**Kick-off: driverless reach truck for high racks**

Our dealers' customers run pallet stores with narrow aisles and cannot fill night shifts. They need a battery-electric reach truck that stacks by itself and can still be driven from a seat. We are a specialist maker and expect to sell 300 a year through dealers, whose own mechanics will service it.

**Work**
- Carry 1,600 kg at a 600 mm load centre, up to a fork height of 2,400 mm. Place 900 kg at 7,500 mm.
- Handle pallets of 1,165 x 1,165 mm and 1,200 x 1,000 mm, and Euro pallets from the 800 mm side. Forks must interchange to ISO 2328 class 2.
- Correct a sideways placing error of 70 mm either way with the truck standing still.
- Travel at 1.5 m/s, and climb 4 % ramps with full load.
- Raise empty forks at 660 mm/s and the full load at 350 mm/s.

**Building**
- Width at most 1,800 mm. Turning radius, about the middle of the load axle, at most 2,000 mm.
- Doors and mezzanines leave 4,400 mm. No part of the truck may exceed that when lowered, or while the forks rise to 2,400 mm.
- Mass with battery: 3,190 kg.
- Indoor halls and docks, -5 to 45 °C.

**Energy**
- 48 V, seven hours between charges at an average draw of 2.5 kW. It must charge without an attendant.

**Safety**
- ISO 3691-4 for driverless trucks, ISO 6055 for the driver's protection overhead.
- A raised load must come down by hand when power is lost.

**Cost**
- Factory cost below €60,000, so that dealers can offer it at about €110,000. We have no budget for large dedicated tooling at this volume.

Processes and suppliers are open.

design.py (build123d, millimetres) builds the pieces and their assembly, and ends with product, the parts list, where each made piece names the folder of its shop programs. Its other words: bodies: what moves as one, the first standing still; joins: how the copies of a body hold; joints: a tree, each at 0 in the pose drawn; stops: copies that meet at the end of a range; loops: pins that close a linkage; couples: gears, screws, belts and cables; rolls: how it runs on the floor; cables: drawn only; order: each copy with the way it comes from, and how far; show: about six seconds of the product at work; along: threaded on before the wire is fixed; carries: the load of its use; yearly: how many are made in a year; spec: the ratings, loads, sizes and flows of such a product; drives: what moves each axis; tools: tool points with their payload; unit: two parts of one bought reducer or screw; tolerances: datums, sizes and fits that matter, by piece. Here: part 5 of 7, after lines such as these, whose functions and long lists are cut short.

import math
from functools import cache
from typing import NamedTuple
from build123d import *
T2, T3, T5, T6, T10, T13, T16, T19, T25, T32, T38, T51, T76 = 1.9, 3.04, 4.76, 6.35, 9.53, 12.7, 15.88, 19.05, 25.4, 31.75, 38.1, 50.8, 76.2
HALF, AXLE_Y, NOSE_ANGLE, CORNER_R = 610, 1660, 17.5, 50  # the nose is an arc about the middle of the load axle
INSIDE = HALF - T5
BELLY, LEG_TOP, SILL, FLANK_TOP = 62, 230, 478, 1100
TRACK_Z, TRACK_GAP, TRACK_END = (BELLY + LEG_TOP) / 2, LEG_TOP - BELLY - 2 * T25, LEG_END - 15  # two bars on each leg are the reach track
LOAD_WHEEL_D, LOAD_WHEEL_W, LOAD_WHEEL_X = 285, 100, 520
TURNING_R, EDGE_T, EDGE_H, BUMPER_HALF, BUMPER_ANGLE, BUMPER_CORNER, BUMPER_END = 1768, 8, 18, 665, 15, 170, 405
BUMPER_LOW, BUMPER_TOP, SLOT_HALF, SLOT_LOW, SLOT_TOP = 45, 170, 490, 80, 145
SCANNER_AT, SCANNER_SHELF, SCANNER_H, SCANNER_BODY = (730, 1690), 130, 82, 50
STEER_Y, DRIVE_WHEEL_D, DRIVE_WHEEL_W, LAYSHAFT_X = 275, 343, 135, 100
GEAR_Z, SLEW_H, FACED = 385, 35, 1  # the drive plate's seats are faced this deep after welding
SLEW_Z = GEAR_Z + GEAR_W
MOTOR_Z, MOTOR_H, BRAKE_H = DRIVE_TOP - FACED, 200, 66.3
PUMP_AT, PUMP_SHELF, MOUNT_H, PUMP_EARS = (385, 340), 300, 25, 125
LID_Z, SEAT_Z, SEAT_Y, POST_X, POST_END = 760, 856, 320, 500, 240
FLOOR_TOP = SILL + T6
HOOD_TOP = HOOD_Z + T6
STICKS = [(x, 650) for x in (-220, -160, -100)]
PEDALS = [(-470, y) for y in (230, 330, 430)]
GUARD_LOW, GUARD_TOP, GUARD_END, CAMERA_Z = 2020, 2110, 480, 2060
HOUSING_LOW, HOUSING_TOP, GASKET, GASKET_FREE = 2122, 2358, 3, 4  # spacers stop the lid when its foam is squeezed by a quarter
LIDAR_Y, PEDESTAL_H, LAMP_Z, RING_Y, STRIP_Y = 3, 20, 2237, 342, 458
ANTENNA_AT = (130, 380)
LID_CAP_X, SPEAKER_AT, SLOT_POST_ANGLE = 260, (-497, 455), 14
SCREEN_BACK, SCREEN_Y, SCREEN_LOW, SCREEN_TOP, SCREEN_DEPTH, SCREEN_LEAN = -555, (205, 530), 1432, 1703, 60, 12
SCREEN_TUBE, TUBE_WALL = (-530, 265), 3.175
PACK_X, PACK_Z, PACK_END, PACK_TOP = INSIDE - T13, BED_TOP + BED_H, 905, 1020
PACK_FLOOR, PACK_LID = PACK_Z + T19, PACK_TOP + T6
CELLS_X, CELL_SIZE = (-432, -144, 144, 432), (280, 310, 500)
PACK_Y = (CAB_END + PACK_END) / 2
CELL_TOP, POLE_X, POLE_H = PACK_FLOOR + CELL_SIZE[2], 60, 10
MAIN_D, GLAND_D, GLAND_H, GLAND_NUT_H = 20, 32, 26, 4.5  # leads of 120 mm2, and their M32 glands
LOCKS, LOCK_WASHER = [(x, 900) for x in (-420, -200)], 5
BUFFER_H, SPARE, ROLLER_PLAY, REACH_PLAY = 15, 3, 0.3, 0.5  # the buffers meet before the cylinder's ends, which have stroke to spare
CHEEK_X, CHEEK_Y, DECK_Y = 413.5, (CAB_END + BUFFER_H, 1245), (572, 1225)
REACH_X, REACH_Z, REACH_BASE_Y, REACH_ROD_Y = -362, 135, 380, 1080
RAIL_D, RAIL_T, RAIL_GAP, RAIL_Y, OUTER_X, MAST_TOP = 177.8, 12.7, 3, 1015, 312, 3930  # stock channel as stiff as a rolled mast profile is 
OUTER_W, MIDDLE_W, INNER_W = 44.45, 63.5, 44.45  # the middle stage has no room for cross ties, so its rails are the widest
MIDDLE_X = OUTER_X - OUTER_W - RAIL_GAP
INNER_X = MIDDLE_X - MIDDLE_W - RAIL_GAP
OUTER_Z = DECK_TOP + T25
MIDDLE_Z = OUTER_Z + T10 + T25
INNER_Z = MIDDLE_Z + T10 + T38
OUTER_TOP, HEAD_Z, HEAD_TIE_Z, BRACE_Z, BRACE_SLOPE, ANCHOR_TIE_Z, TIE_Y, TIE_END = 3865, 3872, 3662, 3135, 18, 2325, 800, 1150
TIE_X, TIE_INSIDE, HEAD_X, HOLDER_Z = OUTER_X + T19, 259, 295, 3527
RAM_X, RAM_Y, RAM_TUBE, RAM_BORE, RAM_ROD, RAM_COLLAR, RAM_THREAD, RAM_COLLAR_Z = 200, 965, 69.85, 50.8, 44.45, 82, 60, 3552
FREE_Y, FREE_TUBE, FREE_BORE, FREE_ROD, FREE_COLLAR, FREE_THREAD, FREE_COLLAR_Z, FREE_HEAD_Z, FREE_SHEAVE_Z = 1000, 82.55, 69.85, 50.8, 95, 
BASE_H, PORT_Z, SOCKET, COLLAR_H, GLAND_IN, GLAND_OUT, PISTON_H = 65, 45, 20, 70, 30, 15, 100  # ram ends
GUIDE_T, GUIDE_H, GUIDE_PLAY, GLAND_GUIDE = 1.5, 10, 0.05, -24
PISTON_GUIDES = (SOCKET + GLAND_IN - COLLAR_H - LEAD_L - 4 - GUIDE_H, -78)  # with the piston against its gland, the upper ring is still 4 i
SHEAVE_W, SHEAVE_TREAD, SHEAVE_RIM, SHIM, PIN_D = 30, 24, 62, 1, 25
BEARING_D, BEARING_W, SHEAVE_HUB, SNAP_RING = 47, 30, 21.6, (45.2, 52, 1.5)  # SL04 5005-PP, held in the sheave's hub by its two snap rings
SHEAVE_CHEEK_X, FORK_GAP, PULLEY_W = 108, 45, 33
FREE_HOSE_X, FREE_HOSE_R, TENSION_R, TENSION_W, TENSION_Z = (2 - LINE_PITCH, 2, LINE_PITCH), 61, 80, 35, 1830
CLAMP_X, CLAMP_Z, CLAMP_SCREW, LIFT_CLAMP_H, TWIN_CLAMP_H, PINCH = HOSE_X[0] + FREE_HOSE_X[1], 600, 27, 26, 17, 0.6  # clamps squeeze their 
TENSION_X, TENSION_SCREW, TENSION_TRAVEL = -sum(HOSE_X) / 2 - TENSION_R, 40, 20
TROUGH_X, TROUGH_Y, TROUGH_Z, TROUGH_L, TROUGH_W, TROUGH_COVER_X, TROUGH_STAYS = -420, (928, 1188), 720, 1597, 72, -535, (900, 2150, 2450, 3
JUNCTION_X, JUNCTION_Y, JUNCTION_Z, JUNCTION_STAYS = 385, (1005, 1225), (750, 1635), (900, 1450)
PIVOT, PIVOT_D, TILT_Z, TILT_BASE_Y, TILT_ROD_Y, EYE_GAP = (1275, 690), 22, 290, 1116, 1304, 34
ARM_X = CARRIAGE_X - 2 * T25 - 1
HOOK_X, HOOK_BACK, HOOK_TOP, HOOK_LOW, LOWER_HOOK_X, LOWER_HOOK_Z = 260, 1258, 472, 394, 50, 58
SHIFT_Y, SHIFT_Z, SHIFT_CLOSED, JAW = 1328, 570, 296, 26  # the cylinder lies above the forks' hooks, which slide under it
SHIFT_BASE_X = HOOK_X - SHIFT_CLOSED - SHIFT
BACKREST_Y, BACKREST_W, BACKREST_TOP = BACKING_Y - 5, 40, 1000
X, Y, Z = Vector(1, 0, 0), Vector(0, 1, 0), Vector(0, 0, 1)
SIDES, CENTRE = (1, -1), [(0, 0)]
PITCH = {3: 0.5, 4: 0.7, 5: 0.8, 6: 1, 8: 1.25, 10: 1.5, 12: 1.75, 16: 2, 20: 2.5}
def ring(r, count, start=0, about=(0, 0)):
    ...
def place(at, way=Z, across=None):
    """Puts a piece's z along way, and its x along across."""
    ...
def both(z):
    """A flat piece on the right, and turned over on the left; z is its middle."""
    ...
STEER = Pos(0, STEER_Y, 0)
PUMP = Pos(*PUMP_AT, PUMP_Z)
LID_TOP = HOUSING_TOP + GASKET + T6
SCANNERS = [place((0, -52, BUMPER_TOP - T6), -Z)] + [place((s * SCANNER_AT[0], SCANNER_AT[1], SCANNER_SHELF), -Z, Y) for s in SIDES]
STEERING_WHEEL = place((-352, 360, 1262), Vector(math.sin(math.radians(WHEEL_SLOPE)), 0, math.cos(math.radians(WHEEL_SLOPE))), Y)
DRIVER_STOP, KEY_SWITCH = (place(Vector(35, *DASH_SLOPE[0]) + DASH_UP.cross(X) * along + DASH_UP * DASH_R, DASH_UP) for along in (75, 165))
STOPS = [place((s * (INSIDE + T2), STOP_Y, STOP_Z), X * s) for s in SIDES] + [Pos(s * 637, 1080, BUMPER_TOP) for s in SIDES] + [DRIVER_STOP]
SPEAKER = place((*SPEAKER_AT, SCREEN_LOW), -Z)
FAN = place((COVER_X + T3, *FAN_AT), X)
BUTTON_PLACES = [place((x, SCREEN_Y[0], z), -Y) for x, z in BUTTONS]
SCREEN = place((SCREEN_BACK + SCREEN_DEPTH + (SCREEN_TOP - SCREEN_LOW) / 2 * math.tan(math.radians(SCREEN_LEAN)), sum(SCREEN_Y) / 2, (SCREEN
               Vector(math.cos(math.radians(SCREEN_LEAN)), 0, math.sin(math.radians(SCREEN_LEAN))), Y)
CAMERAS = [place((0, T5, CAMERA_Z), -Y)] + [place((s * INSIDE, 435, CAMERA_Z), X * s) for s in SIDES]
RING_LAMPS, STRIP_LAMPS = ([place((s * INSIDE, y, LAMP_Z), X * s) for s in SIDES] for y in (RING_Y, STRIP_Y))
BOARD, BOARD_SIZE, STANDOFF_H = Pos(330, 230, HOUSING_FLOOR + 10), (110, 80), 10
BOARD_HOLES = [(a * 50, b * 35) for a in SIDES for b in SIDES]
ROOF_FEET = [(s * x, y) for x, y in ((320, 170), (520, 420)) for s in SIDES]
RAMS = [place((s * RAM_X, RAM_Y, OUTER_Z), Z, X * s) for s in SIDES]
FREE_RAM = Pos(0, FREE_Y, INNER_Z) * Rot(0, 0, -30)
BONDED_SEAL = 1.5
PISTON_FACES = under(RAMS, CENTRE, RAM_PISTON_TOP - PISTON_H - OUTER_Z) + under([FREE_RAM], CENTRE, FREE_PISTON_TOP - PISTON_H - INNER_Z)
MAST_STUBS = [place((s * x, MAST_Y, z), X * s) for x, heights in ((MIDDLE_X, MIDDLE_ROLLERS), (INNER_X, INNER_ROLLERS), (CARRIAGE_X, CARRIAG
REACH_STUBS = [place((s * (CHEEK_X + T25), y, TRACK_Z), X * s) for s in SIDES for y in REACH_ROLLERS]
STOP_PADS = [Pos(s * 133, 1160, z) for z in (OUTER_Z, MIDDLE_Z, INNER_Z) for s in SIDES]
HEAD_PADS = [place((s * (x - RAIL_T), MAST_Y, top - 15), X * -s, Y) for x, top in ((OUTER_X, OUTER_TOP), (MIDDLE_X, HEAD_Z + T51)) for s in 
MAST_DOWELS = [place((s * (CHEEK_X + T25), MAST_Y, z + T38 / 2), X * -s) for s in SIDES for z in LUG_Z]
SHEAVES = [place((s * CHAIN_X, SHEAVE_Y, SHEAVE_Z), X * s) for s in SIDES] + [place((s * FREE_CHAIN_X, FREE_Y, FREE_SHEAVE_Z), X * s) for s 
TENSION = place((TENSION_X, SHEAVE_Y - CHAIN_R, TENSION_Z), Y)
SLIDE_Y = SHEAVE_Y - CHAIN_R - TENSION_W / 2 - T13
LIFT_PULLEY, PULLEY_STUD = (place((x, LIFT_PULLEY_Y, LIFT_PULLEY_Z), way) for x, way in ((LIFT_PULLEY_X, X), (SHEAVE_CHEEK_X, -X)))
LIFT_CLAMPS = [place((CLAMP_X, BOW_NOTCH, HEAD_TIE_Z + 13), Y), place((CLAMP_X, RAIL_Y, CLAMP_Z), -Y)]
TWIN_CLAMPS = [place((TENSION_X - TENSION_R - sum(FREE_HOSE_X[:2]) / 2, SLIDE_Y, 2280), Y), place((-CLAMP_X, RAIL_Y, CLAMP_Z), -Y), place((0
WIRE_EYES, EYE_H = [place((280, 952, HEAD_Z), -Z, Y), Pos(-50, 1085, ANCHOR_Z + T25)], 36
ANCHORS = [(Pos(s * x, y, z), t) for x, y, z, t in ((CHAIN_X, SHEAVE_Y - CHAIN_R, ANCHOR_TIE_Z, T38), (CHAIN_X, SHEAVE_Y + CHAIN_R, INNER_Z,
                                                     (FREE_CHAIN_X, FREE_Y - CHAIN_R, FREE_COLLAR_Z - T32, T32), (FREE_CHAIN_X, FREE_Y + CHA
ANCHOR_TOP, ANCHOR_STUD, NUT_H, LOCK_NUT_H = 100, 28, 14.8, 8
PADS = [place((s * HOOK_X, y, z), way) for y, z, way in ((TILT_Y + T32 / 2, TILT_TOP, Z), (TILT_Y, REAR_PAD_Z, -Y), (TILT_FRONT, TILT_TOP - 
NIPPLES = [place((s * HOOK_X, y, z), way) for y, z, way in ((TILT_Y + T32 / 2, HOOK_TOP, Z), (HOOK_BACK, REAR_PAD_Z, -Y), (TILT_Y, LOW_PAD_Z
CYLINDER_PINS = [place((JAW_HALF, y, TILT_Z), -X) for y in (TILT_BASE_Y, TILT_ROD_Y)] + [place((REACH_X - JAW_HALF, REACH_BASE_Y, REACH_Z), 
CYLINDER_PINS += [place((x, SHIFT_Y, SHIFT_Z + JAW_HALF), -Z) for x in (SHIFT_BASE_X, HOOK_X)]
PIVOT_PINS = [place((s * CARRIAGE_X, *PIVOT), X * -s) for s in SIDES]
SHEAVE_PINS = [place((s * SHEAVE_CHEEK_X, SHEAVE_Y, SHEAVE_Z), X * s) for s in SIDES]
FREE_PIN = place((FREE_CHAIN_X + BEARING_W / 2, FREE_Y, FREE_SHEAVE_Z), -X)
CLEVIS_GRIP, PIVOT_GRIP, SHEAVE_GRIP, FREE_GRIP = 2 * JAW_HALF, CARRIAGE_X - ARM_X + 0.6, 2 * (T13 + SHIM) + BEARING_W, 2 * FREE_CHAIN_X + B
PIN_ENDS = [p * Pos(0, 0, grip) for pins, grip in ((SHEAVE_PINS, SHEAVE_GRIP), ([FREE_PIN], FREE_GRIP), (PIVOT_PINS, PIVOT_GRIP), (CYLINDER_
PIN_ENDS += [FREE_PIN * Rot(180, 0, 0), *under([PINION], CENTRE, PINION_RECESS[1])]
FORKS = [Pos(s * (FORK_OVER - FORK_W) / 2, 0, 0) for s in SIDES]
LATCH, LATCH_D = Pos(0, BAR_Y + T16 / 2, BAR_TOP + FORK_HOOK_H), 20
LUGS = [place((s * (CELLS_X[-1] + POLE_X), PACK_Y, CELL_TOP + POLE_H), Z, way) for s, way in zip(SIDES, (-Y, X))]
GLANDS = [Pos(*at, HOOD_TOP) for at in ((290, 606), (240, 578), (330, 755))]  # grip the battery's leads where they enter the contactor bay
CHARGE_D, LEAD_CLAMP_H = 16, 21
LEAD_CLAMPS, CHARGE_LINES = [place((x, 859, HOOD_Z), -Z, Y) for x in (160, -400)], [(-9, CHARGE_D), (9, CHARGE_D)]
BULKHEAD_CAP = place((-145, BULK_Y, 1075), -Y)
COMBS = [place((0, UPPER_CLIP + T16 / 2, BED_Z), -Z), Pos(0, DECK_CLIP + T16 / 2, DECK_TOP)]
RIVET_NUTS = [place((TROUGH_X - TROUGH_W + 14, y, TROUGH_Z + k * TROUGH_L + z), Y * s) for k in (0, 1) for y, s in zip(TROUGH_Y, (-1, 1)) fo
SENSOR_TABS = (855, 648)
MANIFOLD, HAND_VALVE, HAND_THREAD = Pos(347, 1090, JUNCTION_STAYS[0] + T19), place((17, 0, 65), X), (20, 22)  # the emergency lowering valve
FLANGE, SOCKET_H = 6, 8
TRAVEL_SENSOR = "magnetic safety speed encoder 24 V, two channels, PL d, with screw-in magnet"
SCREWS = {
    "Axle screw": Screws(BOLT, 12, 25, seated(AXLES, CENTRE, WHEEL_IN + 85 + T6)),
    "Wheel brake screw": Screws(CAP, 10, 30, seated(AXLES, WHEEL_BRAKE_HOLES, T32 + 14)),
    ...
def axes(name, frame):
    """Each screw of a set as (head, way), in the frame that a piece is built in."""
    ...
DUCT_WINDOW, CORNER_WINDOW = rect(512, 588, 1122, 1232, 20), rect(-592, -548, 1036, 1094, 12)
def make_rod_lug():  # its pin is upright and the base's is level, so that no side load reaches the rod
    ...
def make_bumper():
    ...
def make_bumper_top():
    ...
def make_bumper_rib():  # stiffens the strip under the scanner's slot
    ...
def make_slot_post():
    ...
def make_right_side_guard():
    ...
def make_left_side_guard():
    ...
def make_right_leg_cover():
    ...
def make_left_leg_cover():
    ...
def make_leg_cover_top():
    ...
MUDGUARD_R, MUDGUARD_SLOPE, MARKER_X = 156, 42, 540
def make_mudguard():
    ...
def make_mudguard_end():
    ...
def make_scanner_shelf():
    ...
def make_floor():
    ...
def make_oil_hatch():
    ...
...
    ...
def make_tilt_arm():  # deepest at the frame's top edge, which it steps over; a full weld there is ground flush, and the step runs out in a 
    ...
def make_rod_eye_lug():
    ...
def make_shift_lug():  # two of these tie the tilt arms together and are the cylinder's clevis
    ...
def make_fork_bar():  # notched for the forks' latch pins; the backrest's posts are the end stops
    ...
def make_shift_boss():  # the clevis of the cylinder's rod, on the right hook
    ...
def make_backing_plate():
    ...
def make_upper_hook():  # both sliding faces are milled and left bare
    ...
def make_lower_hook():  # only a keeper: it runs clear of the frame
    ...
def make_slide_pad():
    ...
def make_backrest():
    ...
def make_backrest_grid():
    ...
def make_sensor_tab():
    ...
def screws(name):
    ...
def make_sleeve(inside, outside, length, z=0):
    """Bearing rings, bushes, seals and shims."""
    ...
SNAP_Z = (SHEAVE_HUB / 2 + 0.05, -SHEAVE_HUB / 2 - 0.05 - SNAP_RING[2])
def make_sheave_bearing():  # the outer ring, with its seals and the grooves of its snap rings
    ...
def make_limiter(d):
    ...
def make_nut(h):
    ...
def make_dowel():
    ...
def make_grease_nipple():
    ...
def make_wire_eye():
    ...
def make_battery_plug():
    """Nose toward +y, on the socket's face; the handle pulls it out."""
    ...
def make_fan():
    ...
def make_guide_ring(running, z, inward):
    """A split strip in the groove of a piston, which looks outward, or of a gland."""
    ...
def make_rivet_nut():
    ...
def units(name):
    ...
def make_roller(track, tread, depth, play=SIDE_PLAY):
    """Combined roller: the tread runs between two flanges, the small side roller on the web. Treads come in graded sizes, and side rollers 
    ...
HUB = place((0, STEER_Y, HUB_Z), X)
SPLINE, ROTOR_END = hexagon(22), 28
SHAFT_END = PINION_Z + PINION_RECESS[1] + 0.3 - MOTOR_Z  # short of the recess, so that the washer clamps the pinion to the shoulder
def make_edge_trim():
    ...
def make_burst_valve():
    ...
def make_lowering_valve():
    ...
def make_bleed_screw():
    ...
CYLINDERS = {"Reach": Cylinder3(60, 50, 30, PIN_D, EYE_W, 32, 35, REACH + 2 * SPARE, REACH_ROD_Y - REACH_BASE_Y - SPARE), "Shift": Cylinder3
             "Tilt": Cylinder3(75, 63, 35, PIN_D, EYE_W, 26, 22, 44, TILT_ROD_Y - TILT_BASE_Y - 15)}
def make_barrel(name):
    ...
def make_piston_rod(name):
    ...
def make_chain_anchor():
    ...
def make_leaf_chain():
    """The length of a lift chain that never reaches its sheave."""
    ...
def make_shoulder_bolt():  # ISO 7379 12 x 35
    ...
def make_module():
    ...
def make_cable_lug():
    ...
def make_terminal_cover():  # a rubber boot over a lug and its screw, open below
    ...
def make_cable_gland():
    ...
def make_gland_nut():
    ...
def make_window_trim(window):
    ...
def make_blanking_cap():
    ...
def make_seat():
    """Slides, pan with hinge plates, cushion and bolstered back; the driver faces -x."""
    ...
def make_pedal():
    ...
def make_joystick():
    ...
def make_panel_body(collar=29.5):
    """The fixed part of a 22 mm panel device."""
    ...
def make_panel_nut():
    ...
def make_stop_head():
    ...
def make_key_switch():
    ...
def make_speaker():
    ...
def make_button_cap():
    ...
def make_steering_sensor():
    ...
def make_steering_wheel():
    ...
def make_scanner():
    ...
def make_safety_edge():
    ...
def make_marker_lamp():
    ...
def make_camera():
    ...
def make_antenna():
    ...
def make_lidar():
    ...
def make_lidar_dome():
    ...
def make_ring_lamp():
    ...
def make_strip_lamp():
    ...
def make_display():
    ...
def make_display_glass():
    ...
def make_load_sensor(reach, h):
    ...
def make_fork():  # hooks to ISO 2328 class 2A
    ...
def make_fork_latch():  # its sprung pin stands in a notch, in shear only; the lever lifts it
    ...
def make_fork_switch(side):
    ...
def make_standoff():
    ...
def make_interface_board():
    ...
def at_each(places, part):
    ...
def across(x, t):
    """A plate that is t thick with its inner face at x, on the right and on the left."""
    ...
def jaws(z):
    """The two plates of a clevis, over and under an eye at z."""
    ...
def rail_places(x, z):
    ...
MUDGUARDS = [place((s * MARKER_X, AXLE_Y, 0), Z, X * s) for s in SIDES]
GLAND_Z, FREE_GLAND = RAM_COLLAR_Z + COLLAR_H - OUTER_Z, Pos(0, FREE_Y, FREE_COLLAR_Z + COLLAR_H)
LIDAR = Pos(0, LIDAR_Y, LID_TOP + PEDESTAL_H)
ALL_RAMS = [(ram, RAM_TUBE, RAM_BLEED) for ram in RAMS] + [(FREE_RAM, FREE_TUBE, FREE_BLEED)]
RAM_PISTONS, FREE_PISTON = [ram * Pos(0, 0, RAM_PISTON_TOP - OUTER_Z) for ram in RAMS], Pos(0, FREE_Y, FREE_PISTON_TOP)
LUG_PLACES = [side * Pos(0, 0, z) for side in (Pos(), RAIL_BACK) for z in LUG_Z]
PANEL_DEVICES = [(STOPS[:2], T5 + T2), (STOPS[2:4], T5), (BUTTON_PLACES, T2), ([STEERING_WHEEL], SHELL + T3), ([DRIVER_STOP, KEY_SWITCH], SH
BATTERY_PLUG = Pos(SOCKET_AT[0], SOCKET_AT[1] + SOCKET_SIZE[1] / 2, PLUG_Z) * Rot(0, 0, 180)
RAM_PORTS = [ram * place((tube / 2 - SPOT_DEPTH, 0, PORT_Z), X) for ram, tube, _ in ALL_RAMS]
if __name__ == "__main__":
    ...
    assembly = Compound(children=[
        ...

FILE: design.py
        make_bumper(),  # Bumper-1
        make_bumper_top(),  # Bumper top-1
        make_bumper_rib(),  # Bumper rib-1
        *at_each([Pos(0, AXLE_Y, 0) * Rot(0, 0, s * SLOT_POST_ANGLE) * Pos(0, EDGE_T + T5 - TURNING_R, 0) for s in SIDES], make_slot_post()),  # Slot post
        *at_each([Pos(0, 0, z) for z in (BUMPER_LOW, BUMPER_TOP - EDGE_H)], make_safety_edge()),  # Safety edge
        make_right_side_guard(),  # Right side guard-1
        make_left_side_guard(),  # Left side guard-1
        make_right_leg_cover(),  # Right leg cover-1
        make_left_leg_cover(),  # Left leg cover-1
        *at_each(both(LEG_TOP + T6 / 2), make_leg_cover_top()),  # Leg cover top
        *at_each(both(SCANNER_SHELF + T6 / 2), make_scanner_shelf()),  # Sensor shelf
        *at_each(MUDGUARDS, make_mudguard()),  # Mudguard
        *at_each(MUDGUARDS, make_mudguard_end()),  # Mudguard end
        *at_each([at * Pos(0, 0, LOAD_WHEEL_D / 2 + MUDGUARD_R) for at in MUDGUARDS], make_marker_lamp()),  # Marker lamp
        *at_each(SCANNERS, make_scanner()),  # Safety scanner
        make_floor(),  # Cab floor-1
        make_oil_hatch(),  # Oil hatch-1
        *at_each([Pos(*at, FLOOR_TOP) for at in PEDALS], make_pedal()),  # Pedal
        make_motor_cover(),  # Motor cover-1
        FAN * make_fan(),  # Fan-1
        make_motor_lid(),  # Motor lid-1
        make_seat_box(),  # Seat box-1
        make_seat_plate(),  # Seat plate-1
        Pos(0, SEAT_Y, SEAT_Z) * make_seat(),  # Seat-1
        make_console(),  # Console-1
        STEERING_WHEEL * make_steering_sensor(),  # Steering sensor-1
        STEERING_WHEEL * make_steering_wheel(),  # Steering wheel-1
        make_dash(),  # Dash-1
        *at_each([Pos(*at, HOOD_TOP) for at in STICKS], make_joystick()),  # Joystick
        make_shoulder_plate(),  # Shoulder plate-1
        make_shoulder_cover(),  # Shoulder cover-1
        *at_each(SCREWS["Dash screw"].seats + SCREWS["Console screw"].seats, make_limiter(6)),  # Small sleeve
        *at_each(SCREWS["Shoulder screw"].seats, make_limiter(8)),  # Large sleeve
        make_post_cap(),  # Post cap-1
        *at_each(STOPS, make_panel_body()),  # Emergency stop body
        *at_each(STOPS, make_stop_head()),  # Emergency stop button
        *at_each(STOPS[:2], make_stop_surround()),  # Stop surround
        KEY_SWITCH * make_key_switch(),  # Key switch-1
        SPEAKER * make_speaker(),  # Speaker-1
        *at_each(BUTTON_PLACES, make_panel_body(26)),  # Push button body
        *at_each(BUTTON_PLACES, make_button_cap()),  # Push button
        *at_each([at * Pos(0, 0, -t) for places, t in PANEL_DEVICES for at in places], make_panel_nut()),  # Panel nut
        *at_each(CAMERAS, make_camera()),  # Camera
        *at_each([Pos(*at, GUARD_TOP) for at in ROOF_FEET], make_housing_foot()),  # Housing foot
        make_housing_floor(),  # Housing floor-1
        make_housing_wall(),  # Housing wall-1
        make_housing_back(),  # Housing back-1
        make_housing_rim(),  # Housing rim-1
        make_lid_gasket(),  # Lid gasket-1
        *at_each(SCREWS["Lid screw"].seats, make_sleeve(5.3, 10, GASKET, -GASKET - T6 - T10)),  # Lid spacer
        make_housing_lid(),  # Housing lid-1
        *at_each(both(LID_TOP + T10 / 2), make_lid_cap()),  # Lid cap
        Pos(0, LIDAR_Y, LID_TOP) * make_pedestal(),  # Pedestal-1
        Pos(*ANTENNA_AT, LID_TOP) * make_antenna(),  # Antenna-1
        LIDAR * make_lidar(),  # Lidar-1
        LIDAR * make_lidar_dome(),  # Lidar window-1
        *at_each(RING_LAMPS, make_ring_lamp()),  # Ring lamp
        *at_each(STRIP_LAMPS, make_strip_lamp()),  # Strip lamp
        BOARD * make_interface_board(),  # Interface board-1
        *at_each([BOARD * Pos(*at, 0) for at in BOARD_HOLES], make_standoff()),  # Standoff
        make_screen_case(),  # Screen case-1
        make_screen_doubler(),  # Screen doubler-1
        Pos(0, SCREEN_Y[0], 0) * make_button_plate(),  # Button plate-1
        Pos(0, SCREEN_Y[1] - T2, 0) * make_screen_end(),  # Screen end-1
        SCREEN * make_screen_face(),  # Screen face-1
        Pos(*SCREEN_TUBE, 0) * make_screen_tube(),  # Screen tube-1
        Pos(*SCREEN_TUBE, 0) * make_screen_flange(),  # Screen flange-1
        SCREEN * make_display(),  # Display-1
        SCREEN * make_display_glass(),  # Display glass-1
        make_battery_floor(),  # Battery floor-1
        make_battery_front(),  # Battery front-1
        make_battery_back(),  # Battery back-1
        *at_each(across(PACK_X - T19, T19), make_battery_end()),  # Battery end
        make_battery_lid(),  # Battery lid-1
        *at_each(across(INSIDE, T5), make_battery_door()),  # Battery door
        *at_each(across(HALF, T2), make_door_strip()),  # Door strip
        *at_each(across(PACK_X, T13), make_door_rail()),  # Door rail
        *at_each(SCREWS["Battery lock screw"].seats, make_sleeve(13, 35, LOCK_WASHER, -LOCK_WASHER)),  # Lock washer
        BATTERY_PLUG * make_battery_plug(),  # Battery plug-1
        *at_each([Pos(x, PACK_Y, PACK_FLOOR) for x in CELLS_X], make_module()),  # Battery module
        *at_each([Pos((a + b) / 2, PACK_Y, CELL_TOP + POLE_H) for a, b in zip(CELLS_X, CELLS_X[1:])], make_busbar()),  # Busbar
        *at_each(LUGS, make_cable_lug()),  # Cable lug
        *at_each(LUGS, make_terminal_cover()),  # Terminal cover
        *at_each([Pos(), Pos(0, 2 * PACK_Y, 0) * Rot(0, 0, 180)], make_hook_pocket()),  # Hook pocket
        *at_each(GLANDS, make_cable_gland()),  # Cable gland
        *at_each([at * Pos(0, 0, -T6) for at in GLANDS], make_gland_nut()),  # Gland nut
        *at_each(LEAD_CLAMPS, make_lead_clamp()),  # Lead clamp
        make_window_trim(DUCT_WINDOW),  # Duct trim-1
        make_window_trim(CORNER_WINDOW),  # Corner trim-1
        BULKHEAD_CAP * make_blanking_cap(),  # Blanking cap-1
        place((REACH_X, REACH_BASE_Y, REACH_Z), Y) * make_barrel("Reach"),  # Reach cylinder-1
        place((REACH_X, REACH_ROD_Y, REACH_Z), Y, Z) * make_piston_rod("Reach"),  # Reach rod-1
        make_reach_deck(),  # Reach deck-1
        *at_each(COMBS, make_hose_comb()),  # Hose comb
        *at_each(COMBS, make_comb_plate()),  # Comb plate
        *at_each(across(CHEEK_X, T25), make_reach_cheek()),  # Reach cheek
        *at_each(jaws(REACH_Z), make_rod_lug()),  # Rod lug
        *at_each(MAST_STUBS + REACH_STUBS, make_roller_stub()),  # Roller stub
        *at_each(MAST_STUBS[:4] + MAST_STUBS[8:], make_roller(RAIL_D - 2 * RAIL_T, 22, OUTER_W - RAIL_T)),  # Mast roller
        *at_each(MAST_STUBS[4:8], make_roller(RAIL_D - 2 * RAIL_T, 22, MIDDLE_W - RAIL_T)),  # Inner stage roller
        *at_each(REACH_STUBS, make_roller(TRACK_GAP, 30, T38, REACH_PLAY)),  # Reach roller
        make_outer_foot(),  # Outer foot-1
        *at_each(rail_places(OUTER_X, OUTER_Z), make_outer_rail()),  # Outer rail
        *at_each(LUG_PLACES, make_mast_lug()),  # Mast lug
        *at_each(LUG_PLACES, make_mast_shim()),  # Mast shim
        *at_each(MAST_DOWELS, make_dowel()),  # Mast dowel
        make_anchor_tie(),  # Anchor tie-1
        Pos(0, TIE_Y, BRACE_Z) * Rot(BRACE_SLOPE, 0, 0) * make_brace(),  # Mast brace-1
        make_head_tie(),  # Head tie-1
        make_pulley_guard(),  # Pulley guard-1
        *at_each(across(OUTER_X, T19), make_head_cheek()),  # Head cheek
        *at_each([Pos(0, GUSSET_Y, 0), Pos(0, GUSSET_Y - T13, 0) * Rot(0, 0, 180)], make_gusset()),  # Gusset
        *at_each(both(HOLDER_Z + T13 / 2), make_ram_holder()),  # Ram holder
        make_pulley_hanger(),  # Pulley hanger-1
        *at_each([Pos(-OUTER_X, 1085, z) * Rot(0, 0, 180) for z in TROUGH_STAYS], make_trough_stay()),  # Trough stay
        *at_each([Pos(OUTER_X, 1090, z) for z in JUNCTION_STAYS], make_junction_stay()),  # Junction stay
        *at_each(STOP_PADS, make_stop_pad()),  # Stop pad
        *at_each(HEAD_PADS[:2], make_outer_head_pad()),  # Outer head pad
        *at_each(HEAD_PADS[2:], make_middle_head_pad()),  # Middle head pad
        Pos(0, 0, TROUGH_Z) * make_lower_trough(),  # Lower trough-1
        Pos(0, 0, TROUGH_Z + TROUGH_L) * make_upper_trough(),  # Upper trough-1
        *at_each(RIVET_NUTS, make_rivet_nut()),  # Rivet nut
        *at_each([Pos(0, 0, TROUGH_Z + k * TROUGH_L) for k in (0, 1)], make_trough_cover()),  # Trough cover
        make_junction_cover(),  # Junction cover-1
        make_junction_top(),  # Junction top-1
        make_edge_trim(),  # Edge trim-1
        TENSION * make_tension_pulley(),  # Tension pulley-1
        place((TENSION_X, SLIDE_Y + T13, TENSION_Z), Y) * make_shoulder_bolt(),  # Shoulder bolt-1
        make_tension_slide(),  # Tension slide-1
        *at_each(LIFT_CLAMPS, make_lift_hose_clamp()),  # Lift hose clamp
        *at_each(TWIN_CLAMPS, make_twin_hose_clamp()),  # Twin hose clamp
        *at_each([at * Pos(0, 0, h) for places, h in ((LIFT_CLAMPS, LIFT_CLAMP_H), (TWIN_CLAMPS, TWIN_CLAMP_H), (LEAD_CLAMPS, LEAD_CLAMP_H)) for at in places], make_clamp_plate()),  # Clamp plate
        *at_each(WIRE_EYES, make_wire_eye()),  # Wire eye
        *at_each(RAMS, make_ram_base()),  # Ram base
        *at_each([ram * Pos(0, 0, BASE_H) for ram in RAMS], make_ram_tube()),  # Ram tube
        *at_each([ram * Pos(0, 0, GLAND_Z - COLLAR_H) for ram in RAMS], make_ram_collar()),  # Ram collar
        *at_each([ram * Pos(0, 0, GLAND_Z) for ram in RAMS], make_ram_gland()),  # Ram gland
        *at_each([ram * Pos(0, 0, GLAND_Z) for ram in RAMS], make_sleeve(RAM_ROD - 2 * SQUEEZE, RAM_ROD + 2 * SEAL_W, SEAL_H, SEAL_Z)),  # Ram seal
        *at_each([ram * Pos(0, 0, GLAND_Z) for ram in RAMS], make_guide_ring(RAM_ROD, GLAND_GUIDE, 1)),  # Rod guide ring
        *at_each(RAM_PISTONS, make_ram_rod()),  # Ram rod
        *at_each(RAM_PISTONS, make_ram_piston()),  # Ram piston
        *at_each(RAM_PISTONS, make_sleeve(RAM_BORE - 2 * SEAL_W, RAM_BORE + 2 * SQUEEZE, SEAL_H, PISTON_SEAL_Z)),  # Piston seal
        *at_each([at * Pos(0, 0, z) for at in RAM_PISTONS for z in PISTON_GUIDES], make_guide_ring(RAM_BORE, 0, -1)),  # Piston guide ring
        *at_each(RAM_PORTS, make_burst_valve()),  # Hose burst valve
        MANIFOLD * HAND_VALVE * make_lowering_valve(),  # Lowering valve-1
        *at_each([ram * place((tube / 2, 0, z), X) for ram, tube, z in ALL_RAMS], make_bleed_screw()),  # Bleed screw
        *at_each(PISTON_FACES, make_sleeve(16.7, 24, BONDED_SEAL)),  # Bonded seal

        make_middle_foot(),  # Middle foot-1
        *at_each(rail_places(MIDDLE_X, MIDDLE_Z), make_middle_rail()),  # Middle rail
        make_middle_head(),  # Middle head-1
        *at_each([Pos(-SHEAVE_CHEEK_X - T13, 0, 0), *across(SHEAVE_CHEEK_X + SHEAVE_GRIP - T13, T13)], make_sheave_cheek()),  # Sheave cheek
        Pos(SHEAVE_CHEEK_X, 0, 0) * make_pulley_cheek(),  # Pulley cheek-1
        PULLEY_STUD * make_pulley_stud(),  # Pulley stud-1
        LIFT_PULLEY * make_lift_hose_pulley(),  # Lift hose pulley-1
        *at_each(SHEAVES, make_chain_sheave()),  # Chain sheave
        *at_each(SHEAVES, make_sleeve(PIN_D, 36, BEARING_W, -BEARING_W / 2)),  # Sheave bearing inner ring
        *at_each(SHEAVES, make_sheave_bearing()),  # Sheave bearing outer ring
        *at_each([at * Pos(0, 0, z) for at in SHEAVES for z in SNAP_Z], make_sleeve(*SNAP_RING)),  # Snap ring
        *at_each([at * Pos(0, 0, -BEARING_W / 2 - SHIM) for at in SHEAVES] + [at * Pos(0, 0, BEARING_W / 2) for at in SHEAVES[:2]], make_sleeve(PIN_D + 0.1, 35, SHIM)),  # Shim ring
        SHEAVE_PINS[0] * make_sheave_pin(),  # Sheave pin-1
        SHEAVE_PINS[1] * make_pulley_pin(),  # Pulley pin-1
        SHEAVE_PINS[1] * Pos(0, 0, -PULLEY_W / 2) * make_mast_pulley(),  # Mast pulley-1
        *at_each(PIN_ENDS, make_pin_washer()),  # Pin washer
        make_inner_foot(),  # Inner foot-1
        *at_each(rail_places(INNER_X, INNER_Z), make_inner_rail()),  # Inner rail
        make_ram_yoke(),  # Ram yoke-1
        make_inner_tie(),  # Inner tie-1
        *at_each(both(CLAMP_Z), make_clamp_tab()),  # Clamp tab
        *at_each(both(INNER_Z + T32 / 2), make_anchor_lug()),  # Anchor lug
        FREE_RAM * make_free_ram_base(),  # Free ram base-1
        FREE_RAM * Pos(0, 0, BASE_H) * make_free_ram_tube(),  # Free ram tube-1
        FREE_GLAND * Pos(0, 0, -COLLAR_H) * make_free_ram_collar(),  # Free ram collar-1
        make_chain_bracket(),  # Chain bracket-1
        FREE_GLAND * make_free_ram_gland(),  # Free ram gland-1
        FREE_GLAND * make_sleeve(FREE_ROD - 2 * SQUEEZE, FREE_ROD + 2 * SEAL_W, SEAL_H, SEAL_Z),  # Free ram seal-1
        FREE_GLAND * make_guide_ring(FREE_ROD, GLAND_GUIDE, 1),  # Free rod guide ring-1
        FREE_PISTON * make_free_ram_rod(),  # Free ram rod-1
        FREE_PISTON * make_free_ram_piston(),  # Free ram piston-1
        FREE_PISTON * make_sleeve(FREE_BORE - 2 * SEAL_W, FREE_BORE + 2 * SQUEEZE, SEAL_H, PISTON_SEAL_Z),  # Free piston seal-1
        *at_each([FREE_PISTON * Pos(0, 0, z) for z in PISTON_GUIDES], make_guide_ring(FREE_BORE, 0, -1)),  # Free piston guide ring
        make_sheave_saddle(),  # Sheave saddle-1
        *at_each(across(FORK_GAP / 2, T10), make_saddle_cheek()),  # Saddle cheek
        make_chain_keeper(),  # Chain keeper-1
        FREE_PIN * make_free_lift_pin(),  # Free lift pin-1
        place((0, FREE_Y, FREE_SHEAVE_Z), X) * make_free_lift_pulley(),  # Free lift pulley-1
        *at_each([at for at, _ in ANCHORS], make_chain_anchor()),  # Chain anchor
        *at_each([at * Pos(0, 0, z) for at, t in ANCHORS for z in (t, -NUT_H)], make_nut(NUT_H)),  # Anchor nut
        *at_each([at * Pos(0, 0, -NUT_H - LOCK_NUT_H) for at, _ in ANCHORS], make_nut(LOCK_NUT_H)),  # Anchor lock nut
        *at_each([at * Pos(0, 0, ANCHOR_TOP) for at, _ in ANCHORS[:2]], make_leaf_chain()),  # Leaf chain
        *at_each(across(CARRIAGE_IN, T25), make_carriage_plate()),  # Carriage plate
        make_anchor_plate(),  # Anchor plate-1
        make_carriage_web(),  # Carriage web-1
        make_thrust_plate(),  # Thrust plate-1
        *at_each(across(EYE_GAP / 2, T19), make_base_lug()),  # Base lug
        *at_each(PIVOT_PINS, make_pivot_pin()),  # Pivot pin
        *at_each([place((s * ARM_X, *PIVOT), X * s) for s in SIDES], make_sleeve(PIVOT_D + 0.04, PIN_D + 0.05, 25, 0.2)),  # Pivot bush
        *at_each(CYLINDER_PINS, make_cylinder_pin()),  # Cylinder pin
        place((0, TILT_BASE_Y, TILT_Z), Y) * make_barrel("Tilt"),  # Tilt cylinder-1
        place((0, TILT_ROD_Y, TILT_Z), Y) * make_piston_rod("Tilt"),  # Tilt rod-1
        make_tilt_frame(),  # Tilt frame-1
        *at_each(across(ARM_X, T25), make_tilt_arm()),  # Tilt arm
        *at_each(across(EYE_GAP / 2, T19), make_rod_eye_lug()),  # Rod eye lug
        *at_each(jaws(SHIFT_Z), make_shift_lug()),  # Shift lug
        *at_each(PADS, make_slide_pad()),  # Slide pad
        *at_each(NIPPLES, make_grease_nipple()),  # Grease nipple
        place((SHIFT_BASE_X, SHIFT_Y, SHIFT_Z), X, Z) * make_barrel("Shift"),  # Shift cylinder-1
        place((HOOK_X, SHIFT_Y, SHIFT_Z), X, Z) * make_piston_rod("Shift"),  # Shift rod-1
        make_fork_bar(),  # Fork bar-1
        Pos(HOOK_X, 0, 0) * make_shift_boss(),  # Shift boss-1
        make_backing_plate(),  # Backing plate-1
        *at_each([Pos(s * HOOK_X, 0, 0) for s in SIDES], make_upper_hook()),  # Upper hook
        *at_each(across(LOWER_HOOK_X, T51), make_lower_hook()),  # Lower hook
        *at_each(FORKS, make_fork()),  # Fork
        *at_each([fork * LATCH for fork in FORKS], make_fork_latch()),  # Fork latch
        make_fork_switch(1),  # Right fork switch-1
        make_fork_switch(-1),  # Left fork switch-1
        make_backrest(),  # Backrest-1
        make_backrest_grid(),  # Backrest grid-1
        *at_each([Pos(0, 0, z) * side for z in SENSOR_TABS for side in both(0)], make_sensor_tab()),  # Sensor tab
        *at_each([Pos(0, BACKREST_Y + T10, SENSOR_TABS[0]) * side for side in both(0)], make_load_sensor(528, 78)),  # Rack sensor
        *at_each([Pos(0, BACKREST_Y + T10, SENSOR_TABS[1]) * side for side in both(0)], make_load_sensor(483, 52)),  # Load sensor
        *units("Inverter"),  # Inverter
        *units("Steering controller"),  # Steering controller
        *units("Valve block"),  # Valve block
        *units("Contactor"),  # Contactor
        *units("Stop node"),  # Stop node
        *units("Main fuse"),  # Main fuse
        *units("Steering fuse"),  # Steering fuse
        *units("Converter"),  # Converter
        *units("Master controller"),  # Master controller
        *units("Computer"),  # Computer
        *units("Safety controller"),  # Safety controller
        *units("Network switch"),  # Network switch
        *units("Battery manager"),  # Battery manager
        *units("Battery socket"),  # Battery socket
        *units("Charging plate"),  # Charging plate
        *units("Mast manifold"),  # Mast manifold
        *units("Carriage valve"),  # Carriage valve
        *units("Mast encoder"),  # Mast encoder
        *units("Lift encoder"),  # Lift encoder
        *units("Overhead sensor"),  # Overhead sensor
        *units("Pallet camera"),  # Pallet camera
        *units("Horn"),  # Horn
        *units("Home switch"),  # Home switch
        *units("Chassis node"),  # Chassis node
        *units("Pack fuse"),  # Pack fuse
        *units("Precharge unit"),  # Precharge unit
        *units("Travel encoder"),  # Travel encoder
        *units("Reach pump"),  # Reach pump
        *screws("Axle screw"),  # Axle screw
        *screws("Wheel brake screw"),  # Wheel brake screw
        *screws("Fork switch screw"),  # Fork switch screw
        *screws("Wheel bolt"),  # Wheel bolt
        *screws("Ring gear screw"),  # Ring gear screw
        *screws("Slewing ring screw"),  # Slewing ring screw
        *screws("Traction motor screw"),  # Traction motor screw
        *screws("Brake screw"),  # Brake screw
        *screws("Steering motor screw"),  # Steering motor screw
        *screws("Pump motor screw"),  # Pump motor screw
        *screws("Pump screw"),  # Pump screw
        *screws("Strap screw"),  # Strap screw
        *screws("Floor screw"),  # Floor screw
        *screws("Pedal screw"),  # Pedal screw
        *screws("Cover screw"),  # Cover screw
        *screws("Seat screw"),  # Seat screw
        *screws("Shoulder screw"),  # Shoulder screw
        *screws("Dash screw"),  # Dash screw
        *screws("Console screw"),  # Console screw
        *screws("Post cap screw"),  # Post cap screw
        *screws("Joystick screw"),  # Joystick screw
        *screws("Bumper screw"),  # Bumper screw
        *screws("Side guard screw"),  # Side guard screw
        *screws("Scanner screw"),  # Scanner screw
        *screws("Leg cover screw"),  # Leg cover screw
        *screws("Housing screw"),  # Housing screw
        *screws("Lid screw"),  # Lid screw
        *screws("Lidar screw"),  # Lidar screw
        *screws("Ring lamp screw"),  # Ring lamp screw
        *screws("Strip lamp screw"),  # Strip lamp screw
        *screws("Board screw"),  # Board screw
        *screws("Screen screw"),  # Screen screw
        *screws("Display screw"),  # Display screw
        *screws("Module screw"),  # Module screw
        *screws("Terminal screw"),  # Terminal screw
        *screws("Battery lid screw"),  # Battery lid screw
        *screws("Battery lock screw"),  # Battery lock screw
        *screws("Comb screw"),  # Comb screw
        *screws("Mast bolt"),  # Mast bolt
        *screws("Ram foot screw"),  # Ram foot screw
        *screws("Ram head screw"),  # Ram head screw
        *screws("Piston screw"),  # Piston screw
        *screws("Free ram foot screw"),  # Free ram foot screw
        *screws("Free ram head screw"),  # Free ram head screw
        *screws("Free piston screw"),  # Free piston screw
        *screws("Anchor lug bolt"),  # Anchor lug bolt
        *screws("Pin screw"),  # Pin screw
        *screws("Trough screw"),  # Trough screw
        *screws("Trough cover screw"),  # Trough cover screw
        *screws("Junction screw"),  # Junction screw
        *screws("Pad screw"),  # Pad screw
        *screws("Hook screw"),  # Hook screw
        *screws("Backrest screw"),  # Backrest screw
        *screws("Load sensor screw"),  # Load sensor screw
        *screws("Hatch screw"),  # Hatch screw
        *screws("Fan screw"),  # Fan screw
        *screws("Roller bed screw"),  # Roller bed screw
        *screws("Door screw"),  # Door screw
        *screws("Reach stop screw"),  # Reach stop screw
        *screws("Lift clamp screw"),  # Lift clamp screw
        *screws("Twin clamp screw"),  # Twin clamp screw
        *screws("Tension screw"),  # Tension screw
        *screws("Head pad screw"),  # Head pad screw
        *screws("Steering encoder screw"),  # Steering encoder screw
        *screws("Unit screw M4x10"),  # Unit screw M4x10
        *screws("Unit screw M4x12"),  # Unit screw M4x12
        *screws("Unit screw M5x12"),  # Unit screw M5x12
        *screws("Unit screw M6x12"),  # Unit screw M6x12
        *screws("Unit screw M6x16"),  # Unit screw M6x16
        *screws("Unit screw M8x16"),  # Unit screw M8x16
    ])


# ---------------------------------------------------------------- product

S355, DC01, CRMO, SHAFT, POM = "structural steel S355", "steel DC01", "alloy steel 42CrMo4", "hardened shaft steel", "acetal (POM)"
BLACK, GREY, RED, ZINC = "#1c1c1e paint", "#2b2b2e paint", "#d8202a paint", "zinc steel"
MADE = [
    (S355, RED, "Body skin, Battery door"),
    (DC01, RED, "Door strip"),
    (S355, GREY, "Base plate, Skirt, Bulkhead, Floor rib, Rib, Drive plate, Pump bracket, Tank shelf, Tank stop, Cylinder lug, Broad post, Post liner, Slim post, Left wall, Right wall, Duct wall, Hood plate, "
                 "Hood back, Divider, Console shelf, Wheel bracket, Knee panel, Corner duct, Tab, Bumper stay, Leg plate, Leg tube, Stub axle, Battery deck, Guard frame, Guard bar, Roof plate, "
                 "Bumper, Bumper top, Right side guard, Left side guard, Leg cover top, Sensor shelf, Cab floor, Motor lid, Seat plate, Shoulder plate, Housing floor, Housing rim, Screen tube, "
                 "Screen flange, Screen doubler, Screen face, Bumper rib, Battery floor, Battery front, Battery back, Battery end, Battery lid, Door rail, Deck riser, Battery stop, Battery guide, Reach stop, Slot post"),
    (DC01, GREY, "Right leg cover, Left leg cover, Mudguard, Motor cover, Seat box, Housing wall, Housing back, Screen case, Button plate, Screen end, Oil hatch, Stop surround, Mudguard end, Hook pocket"),
    (S355, BLACK, "Reach deck, Reach cheek, Rod lug, Roller stub, Outer foot, Outer rail, Mast lug, Anchor tie, Mast brace, Head tie, Head cheek, Gusset, Ram holder, Pulley hanger, Trough stay, "
                  "Junction stay, Stop pad, Ram base, Ram tube, Ram collar, Middle foot, Middle rail, Middle head, Sheave cheek, Inner foot, Inner rail, Ram yoke, Inner tie, Anchor lug, Free ram base, "
                  "Free ram tube, Free ram collar, Chain bracket, Sheave saddle, Saddle cheek, Carriage plate, Anchor plate, Carriage web, Thrust plate, Base lug, Tilt frame, Tilt arm, Rod eye lug, Shift lug, "
                  "Fork bar, Shift boss, Backing plate, Upper hook, Lower hook, Backrest, Backrest grid, Sensor tab, Pulley guard, Pulley cheek, Pulley stud, Clamp tab, Chain keeper"),
    (DC01, BLACK, "Lower trough, Upper trough, Trough cover, Junction cover, Junction top"),
    (S355, ZINC, "Axle washer, Pin washer, Comb plate, Bearing spacer, Housing foot, Clamp plate, Mast shim, Tension slide"),
    (DC01, ZINC, "Tank strap"),
    (CRMO, "blackened steel", "Ring gear, Steering pinion, Sheave pin, Pulley pin, Free lift pin, Pivot pin, Cylinder pin, Chain sheave"),
    ("cast iron", "blackened steel", "Ram gland, Free ram gland, Ram piston, Free ram piston"),
    (SHAFT, "chrome", "Ram rod, Free ram rod"),
    (POM, "black plastic", "Mast pulley, Free lift pulley, Tension pulley, Lift hose pulley, Slide pad, Hose comb, Lift hose clamp, Twin hose clamp, Lead clamp, Outer head pad, Middle head pad"),
    ("ABS", "#1c1c1e plastic", "Console, Dash, Shoulder cover"),
    ("PA12", "#1c1c1e plastic", "Post cap"),
    ("HDPE", "white plastic", "Oil tank"),
    ("aluminium 5052-H32", GREY, "Housing lid, Lid cap"),
    ("aluminium 6061-T6", GREY, "Pedestal"),
    ("foam", "black rubber", "Lid gasket"),
    ("copper", "tin", "Busbar"),
    ("FR4", "green", "Interface board"),
    ("wear steel 450 HB", GREY, "Track bar"),
]


def thread(male, d, start, end, pitch=None):
    return {"male": male, "d": d, "pitch": pitch or PITCH[d], "from": [round(v, 3) for v in start], "to": [round(v, 3) for v in end]}


def tapped(name, frame, start, end):
    """The holes that a set of screws finds in a bought part, between two distances from their heads."""
    return [thread(False, SCREWS[name].d, at + way * start, at + way * end) for at, way in axes(name, frame)]


def bought(sold, finish, grams, material="steel", threads=()):
    return {"bought": sold, "finish": finish, "material": material, "grams": grams, **({"threads": list(threads)} if threads else {})}


GEARBOX, TRACTION = "helical-bevel drive gearbox 20:1, 1,600 N m, oil bath", "AC traction motor 48 V 6.5 kW, 37 N m, with encoder and temperature sensor"
STEERING, BRAKE = "steering motor 48 V 600 W with planetary gearbox 60:1, 100 N m, and encoder", "traction motor brake 60 N m, spring-applied, 24 V 50 W, splined hub"
SLEWING, WHEEL_BEARING, SHEAVE_BEARING = "four-point ball slewing bearing 100 x 270 x 35, sealed, with centring spigots", "ball bearing 6210-2RS 50 x 90 x 20", "sheave roller bearing SL04 5005-PP 25 x 47 x 30, sealed and greased for life, C0 65 kN"
STEER_SENSOR = "absolute multiturn safety encoder 24 V, PL d, CANopen safety, with measuring pinion module 4, 19 teeth"
LOAD_WHEEL, DRIVE_WHEEL = "polyurethane load wheel 285 x 100, 2,600 kg", "polyurethane drive wheel 343 x 135, 2,800 kg"
STOP, PUSH, WHEEL_SENSOR = "sealed emergency stop switch 22 mm, 40 mm mushroom head, 2 NC, with M12 plug", "lit push button 22 mm, 24 V", "steer-by-wire wheel 176 with encoder and friction brake, 24 V"
LIDAR_UNIT, DISPLAY, CHAIN = "3D lidar 360 degrees, 24 V 7 W", "touch display 13 inch, 24 V 15 W", "leaf chain BL544, 15.875 pitch, 66.7 kN, with M16 anchors"
FITTED_DRY = ("Dash screw", "Console screw", "Shoulder screw", "Ring lamp screw", "Strip lamp screw", "Board screw", "Terminal screw", "Hatch screw", "Door screw", "Head pad screw")
PANEL_THREAD = [thread(True, 22, (0, 0, 0), (0, 0, -13), 1.5)]
BOUGHT = {
    "Load wheel": bought(LOAD_WHEEL, GREY, 14500, "cast iron"), "Load tyre": bought(LOAD_WHEEL, "#3a3634 plastic", 2300, "polyurethane"),
    "Wheel brake": bought("electromagnetic load wheel brake 300 N m, 24 V 30 W", ZINC, 3400),
    "Wheel bearing inner ring": bought(WHEEL_BEARING, "steel", 140), "Wheel bearing outer ring": bought(WHEEL_BEARING, "steel", 320),
    "Gearbox case": bought(GEARBOX, BLACK, 22000, "cast iron", tapped("Ring gear screw", STEER, 58, 78)), "Gearbox input pinion": bought(GEARBOX, "steel", 480), "Gearbox layshaft": bought(GEARBOX, "steel", 4500),
    "Gearbox wheel shaft": bought(GEARBOX, "steel", 7200, threads=tapped("Wheel bolt", HUB, 16, 37.9)),
    "Drive wheel": bought(DRIVE_WHEEL, GREY, 16000), "Drive tyre": bought(DRIVE_WHEEL, "#b9743c plastic", 5500, "polyurethane"),
    "Slewing bearing inner ring": bought(SLEWING, "steel", 4200), "Slewing bearing outer ring": bought(SLEWING, "steel", 6600, threads=tapped("Slewing ring screw", Pos(0, STEER_Y, SLEW_Z), T25 - 2 * FACED, T25 - 2 * FACED + 31)),
    "Traction motor": bought(TRACTION, BLACK, 27000, threads=tapped("Brake screw", Pos(0, STEER_Y, MOTOR_Z), BRAKE_H, 82.5)),
    "Traction rotor": bought(TRACTION, "steel", 12500, threads=[thread(False, 6, (0, 0, MOTOR_H + ROTOR_END), (0, 0, MOTOR_H + ROTOR_END - 14))]),
    "Brake": bought(BRAKE, ZINC, 5200, threads=tapped("Travel encoder screw", Pos(0, STEER_Y, MOTOR_Z + MOTOR_H), FLANGE, 13.4)), "Brake disc": bought(BRAKE, "black plastic", 580),
    "Steering motor": bought(STEERING, BLACK, 8000), "Steering rotor": bought(STEERING, "steel", 1500),
    "Steering motor shaft": bought(STEERING, "steel", 1400, threads=[thread(False, 8, (0, 0, SHAFT_END), (0, 0, SHAFT_END + 19))]),
    "Pinion key": bought("parallel key DIN 6885 8 x 7 x 40", "steel", 17),
    "Steering encoder": bought(STEER_SENSOR, "aluminium", 650, "aluminium"), "Encoder pinion": bought(STEER_SENSOR, "black plastic", 130, "acetal (POM)"),
    "Encoder magnet": {**bought(TRAVEL_SENSOR, "steel", 45, threads=[thread(True, 6, (0, 0, 0), (0, 0, -10))]), "fitted with": "thread lock"},
    "Pump motor": bought("AC pump motor 48 V 14 kW S3, with encoder", BLACK, 62000, threads=tapped("Pump screw", PUMP, 14, 33)), "Gear pump": bought("hydraulic gear pump 25 cm3, 250 bar", "aluminium", 4200, "aluminium"),
    "Rubber mount": bought("anti-vibration mount 38 x 25, M10 stud and M10 insert", "black rubber", 85, "steel and NR", [thread(True, 10, (0, 0, 0), (0, 0, -12)), thread(False, 10, (0, 0, MOUNT_H), (0, 0, MOUNT_H - 12))]),
    "Filler cap": bought("tank filler cap with breather and dipstick", "red plastic", 70, "PA6"), "Return filter": bought("tank-top return filter 80 l/min, with a diffuser pipe that ends under the lowest oil level", "aluminium", 700, "aluminium"),
    "Suction pipe": bought("tank suction elbow, 38 bore, with strainer 120 l/min", "black plastic", 300, "PA6"),
    "Tank grommet": bought("grommet 38 in 45, for 4 mm walls", "black rubber", 8, "rubber NBR"), "Sump grommet": bought("tank sealing grommet 48 in 56, for 4 mm walls", "black rubber", 11, "rubber NBR"),
    "Grommet": bought("grommet 25 in 32, for 5 mm walls", "black rubber", 5, "rubber NBR"), "Trough grommet": bought("grommet 32 in 40, for 3 mm walls", "black rubber", 6, "rubber NBR"),
    "Small sleeve": bought("flanged compression limiter M6, 9 x 5", ZINC, 1), "Large sleeve": bought("flanged compression limiter M8, 11 x 5", ZINC, 1),
    "Rivet nut": bought("blind rivet nut M5, reduced head, sheet 0.5-3, steel", ZINC, 1.6, threads=[thread(False, 5, (0, 0, -6.4), (0, 0, -11.9))]),
    "Lid spacer": bought("spacer ring 5.3 x 10 x 3", ZINC, 1.3),
    "Edge trim": bought("rubber U edge trim 6 x 6 for 3 mm sheet, cut to length", "black rubber", 6, "rubber EPDM"),
    "Safety edge": bought("safety switch edge 18 x 8, two channels", "black rubber", 420, "rubber EPDM"),
    "Marker lamp": bought("LED marker lamp 24 V 1 W, M6 stud", "#3a3a3c plastic", 25, "PC", [thread(True, 6, (0, 0, 0), (0, 0, -6))]),
    "Safety scanner": bought("safety laser scanner 275 degrees, 24 V 4 W", "#3a3a3c plastic", 670, "aluminium"),
    "Pedal": bought("floor pedal with Hall sensor, 24 V", "black rubber", 750), "Joystick": bought("fingertip lever with Hall sensor, 24 V", "black plastic", 130, "PA6"),
    "Seat": bought("forklift seat with slides, belt and seat switch", "#1c1c1e plastic", 16000, "steel, foam and vinyl", tapped("Seat screw", Pos(0, SEAT_Y, SEAT_Z), T6, 22.5)),
    "Steering sensor": bought(WHEEL_SENSOR, "black plastic", 250, "aluminium", PANEL_THREAD), "Steering wheel": bought(WHEEL_SENSOR, "#2b2b2e plastic", 380, "PA6"),
    "Emergency stop body": bought(STOP, "black plastic", 42, "PA6", PANEL_THREAD), "Emergency stop button": bought(STOP, "red plastic", 14, "PA6"),
    "Push button body": bought(PUSH, "chrome", 30, "brass", PANEL_THREAD), "Push button": bought(PUSH, "white plastic", 2, "PC"),
    "Panel nut": bought("panel nut M22 x 1.5", "grey plastic", 4, "PA6", [thread(False, 22, (0, 0, 0), (0, 0, -6), 1.5)]),
    "Camera": bought("navigation camera 24 V 3 W, M16 stem", "#2b2b2e plastic", 160, "aluminium", [thread(True, 16, (0, 0, 0), (0, 0, -20))]),
    "Lidar": bought(LIDAR_UNIT, "aluminium", 380, "aluminium", tapped("Lidar screw", LIDAR, T6 + PEDESTAL_H, 36.6)), "Lidar window": bought(LIDAR_UNIT, "black plastic", 60, "PC"),
    "Antenna": bought("external dual-band antenna puck, M16 stem", "black plastic", 180, "PC", [thread(True, 16, (0, 0, 0), (0, 0, -14))]),
    "Ring lamp": bought("LED ring lamp 160, 24 V 4 W", "white plastic", 70, "PC", [thread(False, 4, (*at, 0), (*at, 7.5)) for at in ring(72.5, 2, 90)]),
    "Strip lamp": bought("LED strip lamp 216, 24 V 3 W", "white plastic", 45, "PC", [thread(False, 4, (*at, 0), (*at, 7.5)) for at in ring(80, 2, 90)]),
    "Standoff": bought("hexagon standoff M3 x 10, male and female", "brass", 2, "brass", [thread(False, 3, (0, 0, 0), (0, 0, -6)), thread(True, 3, (0, 0, -10), (0, 0, -14.5))]),
    "Display": bought(DISPLAY, "black plastic", 1700, "aluminium"), "Display glass": bought(DISPLAY, "#4a4a4e plastic", 190, "glass"),
    "Cable lug": bought("crimp cable lug 120 mm2, M8", "tin", 70, "copper"),
    "Terminal cover": bought("insulating terminal boot for a 120 mm2 lug", "black rubber", 25, "rubber EPDM"),
    "Cable gland": bought("cable gland M32 x 1.5 with strain relief, for 15 to 21 or a split insert", "black plastic", 30, "PA6", [thread(True, GLAND_D, (0, 0, 0), (0, 0, -11), 1.5)]),
    "Gland nut": bought("lock nut M32 x 1.5", "brass", 12, "brass", [thread(False, GLAND_D, (0, 0, 0), (0, 0, -GLAND_NUT_H), 1.5)]),
    **{f"{name} trim": bought("rubber U edge trim for 13 mm plate, cut to length", "black rubber", grams, "rubber EPDM") for name, grams in (("Duct", 22), ("Corner", 12))},
    "Blanking cap": bought("push-in blanking cap for a 32 hole", "black rubber", 15, "rubber EPDM"), "Grip strip": bought("self-adhesive rubber strip 25 x 6, cut to length", "black rubber", 65, "rubber EPDM"),
    "Battery module": bought("LiFePO4 battery module 12.8 V 400 Ah, with thermistors and a 48 V 200 W heater between its cells", "blue plastic", 57000, "aluminium",
                             [thread(False, 8, (s * POLE_X, 0, CELL_SIZE[2] + POLE_H), (s * POLE_X, 0, CELL_SIZE[2] - 5)) for s in SIDES] + [thread(False, 10, (0, s * 110, 0), (0, s * 110, 20)) for s in SIDES]),
    **{f"{name} {part}": bought(f"hydraulic cylinder {c.bore}/{c.rod} x {c.stroke}, bushed eye ends, 180 bar, with position encoder", finish, grams)
       for (name, c), masses in zip(CYLINDERS.items(), ((5500, 4100), (2800, 1500), (2400, 1500))) for part, finish, grams in zip(("cylinder", "rod"), (BLACK, "chrome"), masses)},
    "Mast roller": bought("combined roller bearing 151.8 x 45, side roller at 31.4, to the mast maker's size, 70 kN", "steel", 2850),
    "Inner stage roller": bought("combined roller bearing 151.8 x 45, side roller at 50.5, to the mast maker's size, 70 kN", "steel", 2950),
    "Reach roller": bought("combined roller bearing 116.6 x 45, to the mast maker's size, 80 kN", "steel", 2250),
    "Shoulder bolt": {**bought("shoulder screw 12 x 35, M10, ISO 7379, 12.9", "blackened steel", 52, threads=[thread(True, 10, (0, 0, -3), (0, 0, -16))]), "fitted with": "thread lock"},
    "Ram seal": bought("rod seal with wiper 44.45 x 52.45 x 8", "black rubber", 7, "rubber NBR"), "Free ram seal": bought("rod seal with wiper 50.8 x 58.8 x 8", "black rubber", 8, "rubber NBR"),
    "Piston seal": bought("polyurethane piston seal 50.8 x 42.8 x 8, 95 Shore A, 400 bar", "blue plastic", 7, "TPU"),
    "Free piston seal": bought("polyurethane piston seal 69.85 x 61.85 x 8, 95 Shore A, 400 bar", "blue plastic", 9, "TPU"),
    "Hose burst valve": bought("hose burst valve M18 x 1.5 with captive seal, 24 degree cone", ZINC, 70, threads=[thread(True, PORT_D, (0, 0, 0), (0, 0, -12), PORT_PITCH)]),
    "Lowering valve": bought("emergency lowering cartridge valve M20 x 1.5, hand knob, springs shut, 2 l/min, 250 bar", "red plastic", 170, threads=[thread(True, HAND_THREAD[0], (0, 0, 0), (0, 0, 2 - HAND_THREAD[1]), 1.5)]),
    "Bleed screw": {**bought("bleed valve with M6 taper stud", ZINC, 4, threads=[thread(True, 6, (0, 0, 0), (0, 0, -6))]), "fitted with": "thread sealant"},
    "Bonded seal": bought("bonded seal M16, 16.7 x 24 x 1.5, nitrile, 400 bar", ZINC, 2),
    "Sheave bearing inner ring": bought(SHEAVE_BEARING, "steel", 100), "Sheave bearing outer ring": bought(SHEAVE_BEARING, "steel", 140), "Shim ring": bought("shim ring DIN 988 25 x 35 x 1", "steel", 4),
    "Snap ring": {**bought("snap ring WRE 47", "blackened steel", 6, "spring steel"), "flexible": True},
    "Chain anchor": bought(CHAIN, "blackened steel", 230, threads=[thread(True, 16, (0, 0, -ANCHOR_STUD), (0, 0, 65))]), "Leaf chain": bought(CHAIN, "#55555a paint", 1950), "Anchor nut": {"bought": "ISO4032 M16"},
    "Anchor lock nut": {"bought": "ISO4035 M16"}, "Mast dowel": {"bought": "ISO2338 20x60"}, "Lock washer": bought("hardened clamping washer DIN 6340 M12, 13 x 35 x 5", ZINC, 32),
    **{name: {**bought(f"split guide ring {GUIDE_T} x {GUIDE_H} for a {size} {where}", "#6b5b45 plastic", 8, "PTFE"), "flexible": True}
       for name, size, where in (("Rod guide ring", RAM_ROD, "rod"), ("Free rod guide ring", FREE_ROD, "rod"), ("Piston guide ring", RAM_BORE, "bore"), ("Free piston guide ring", FREE_BORE, "bore"))},
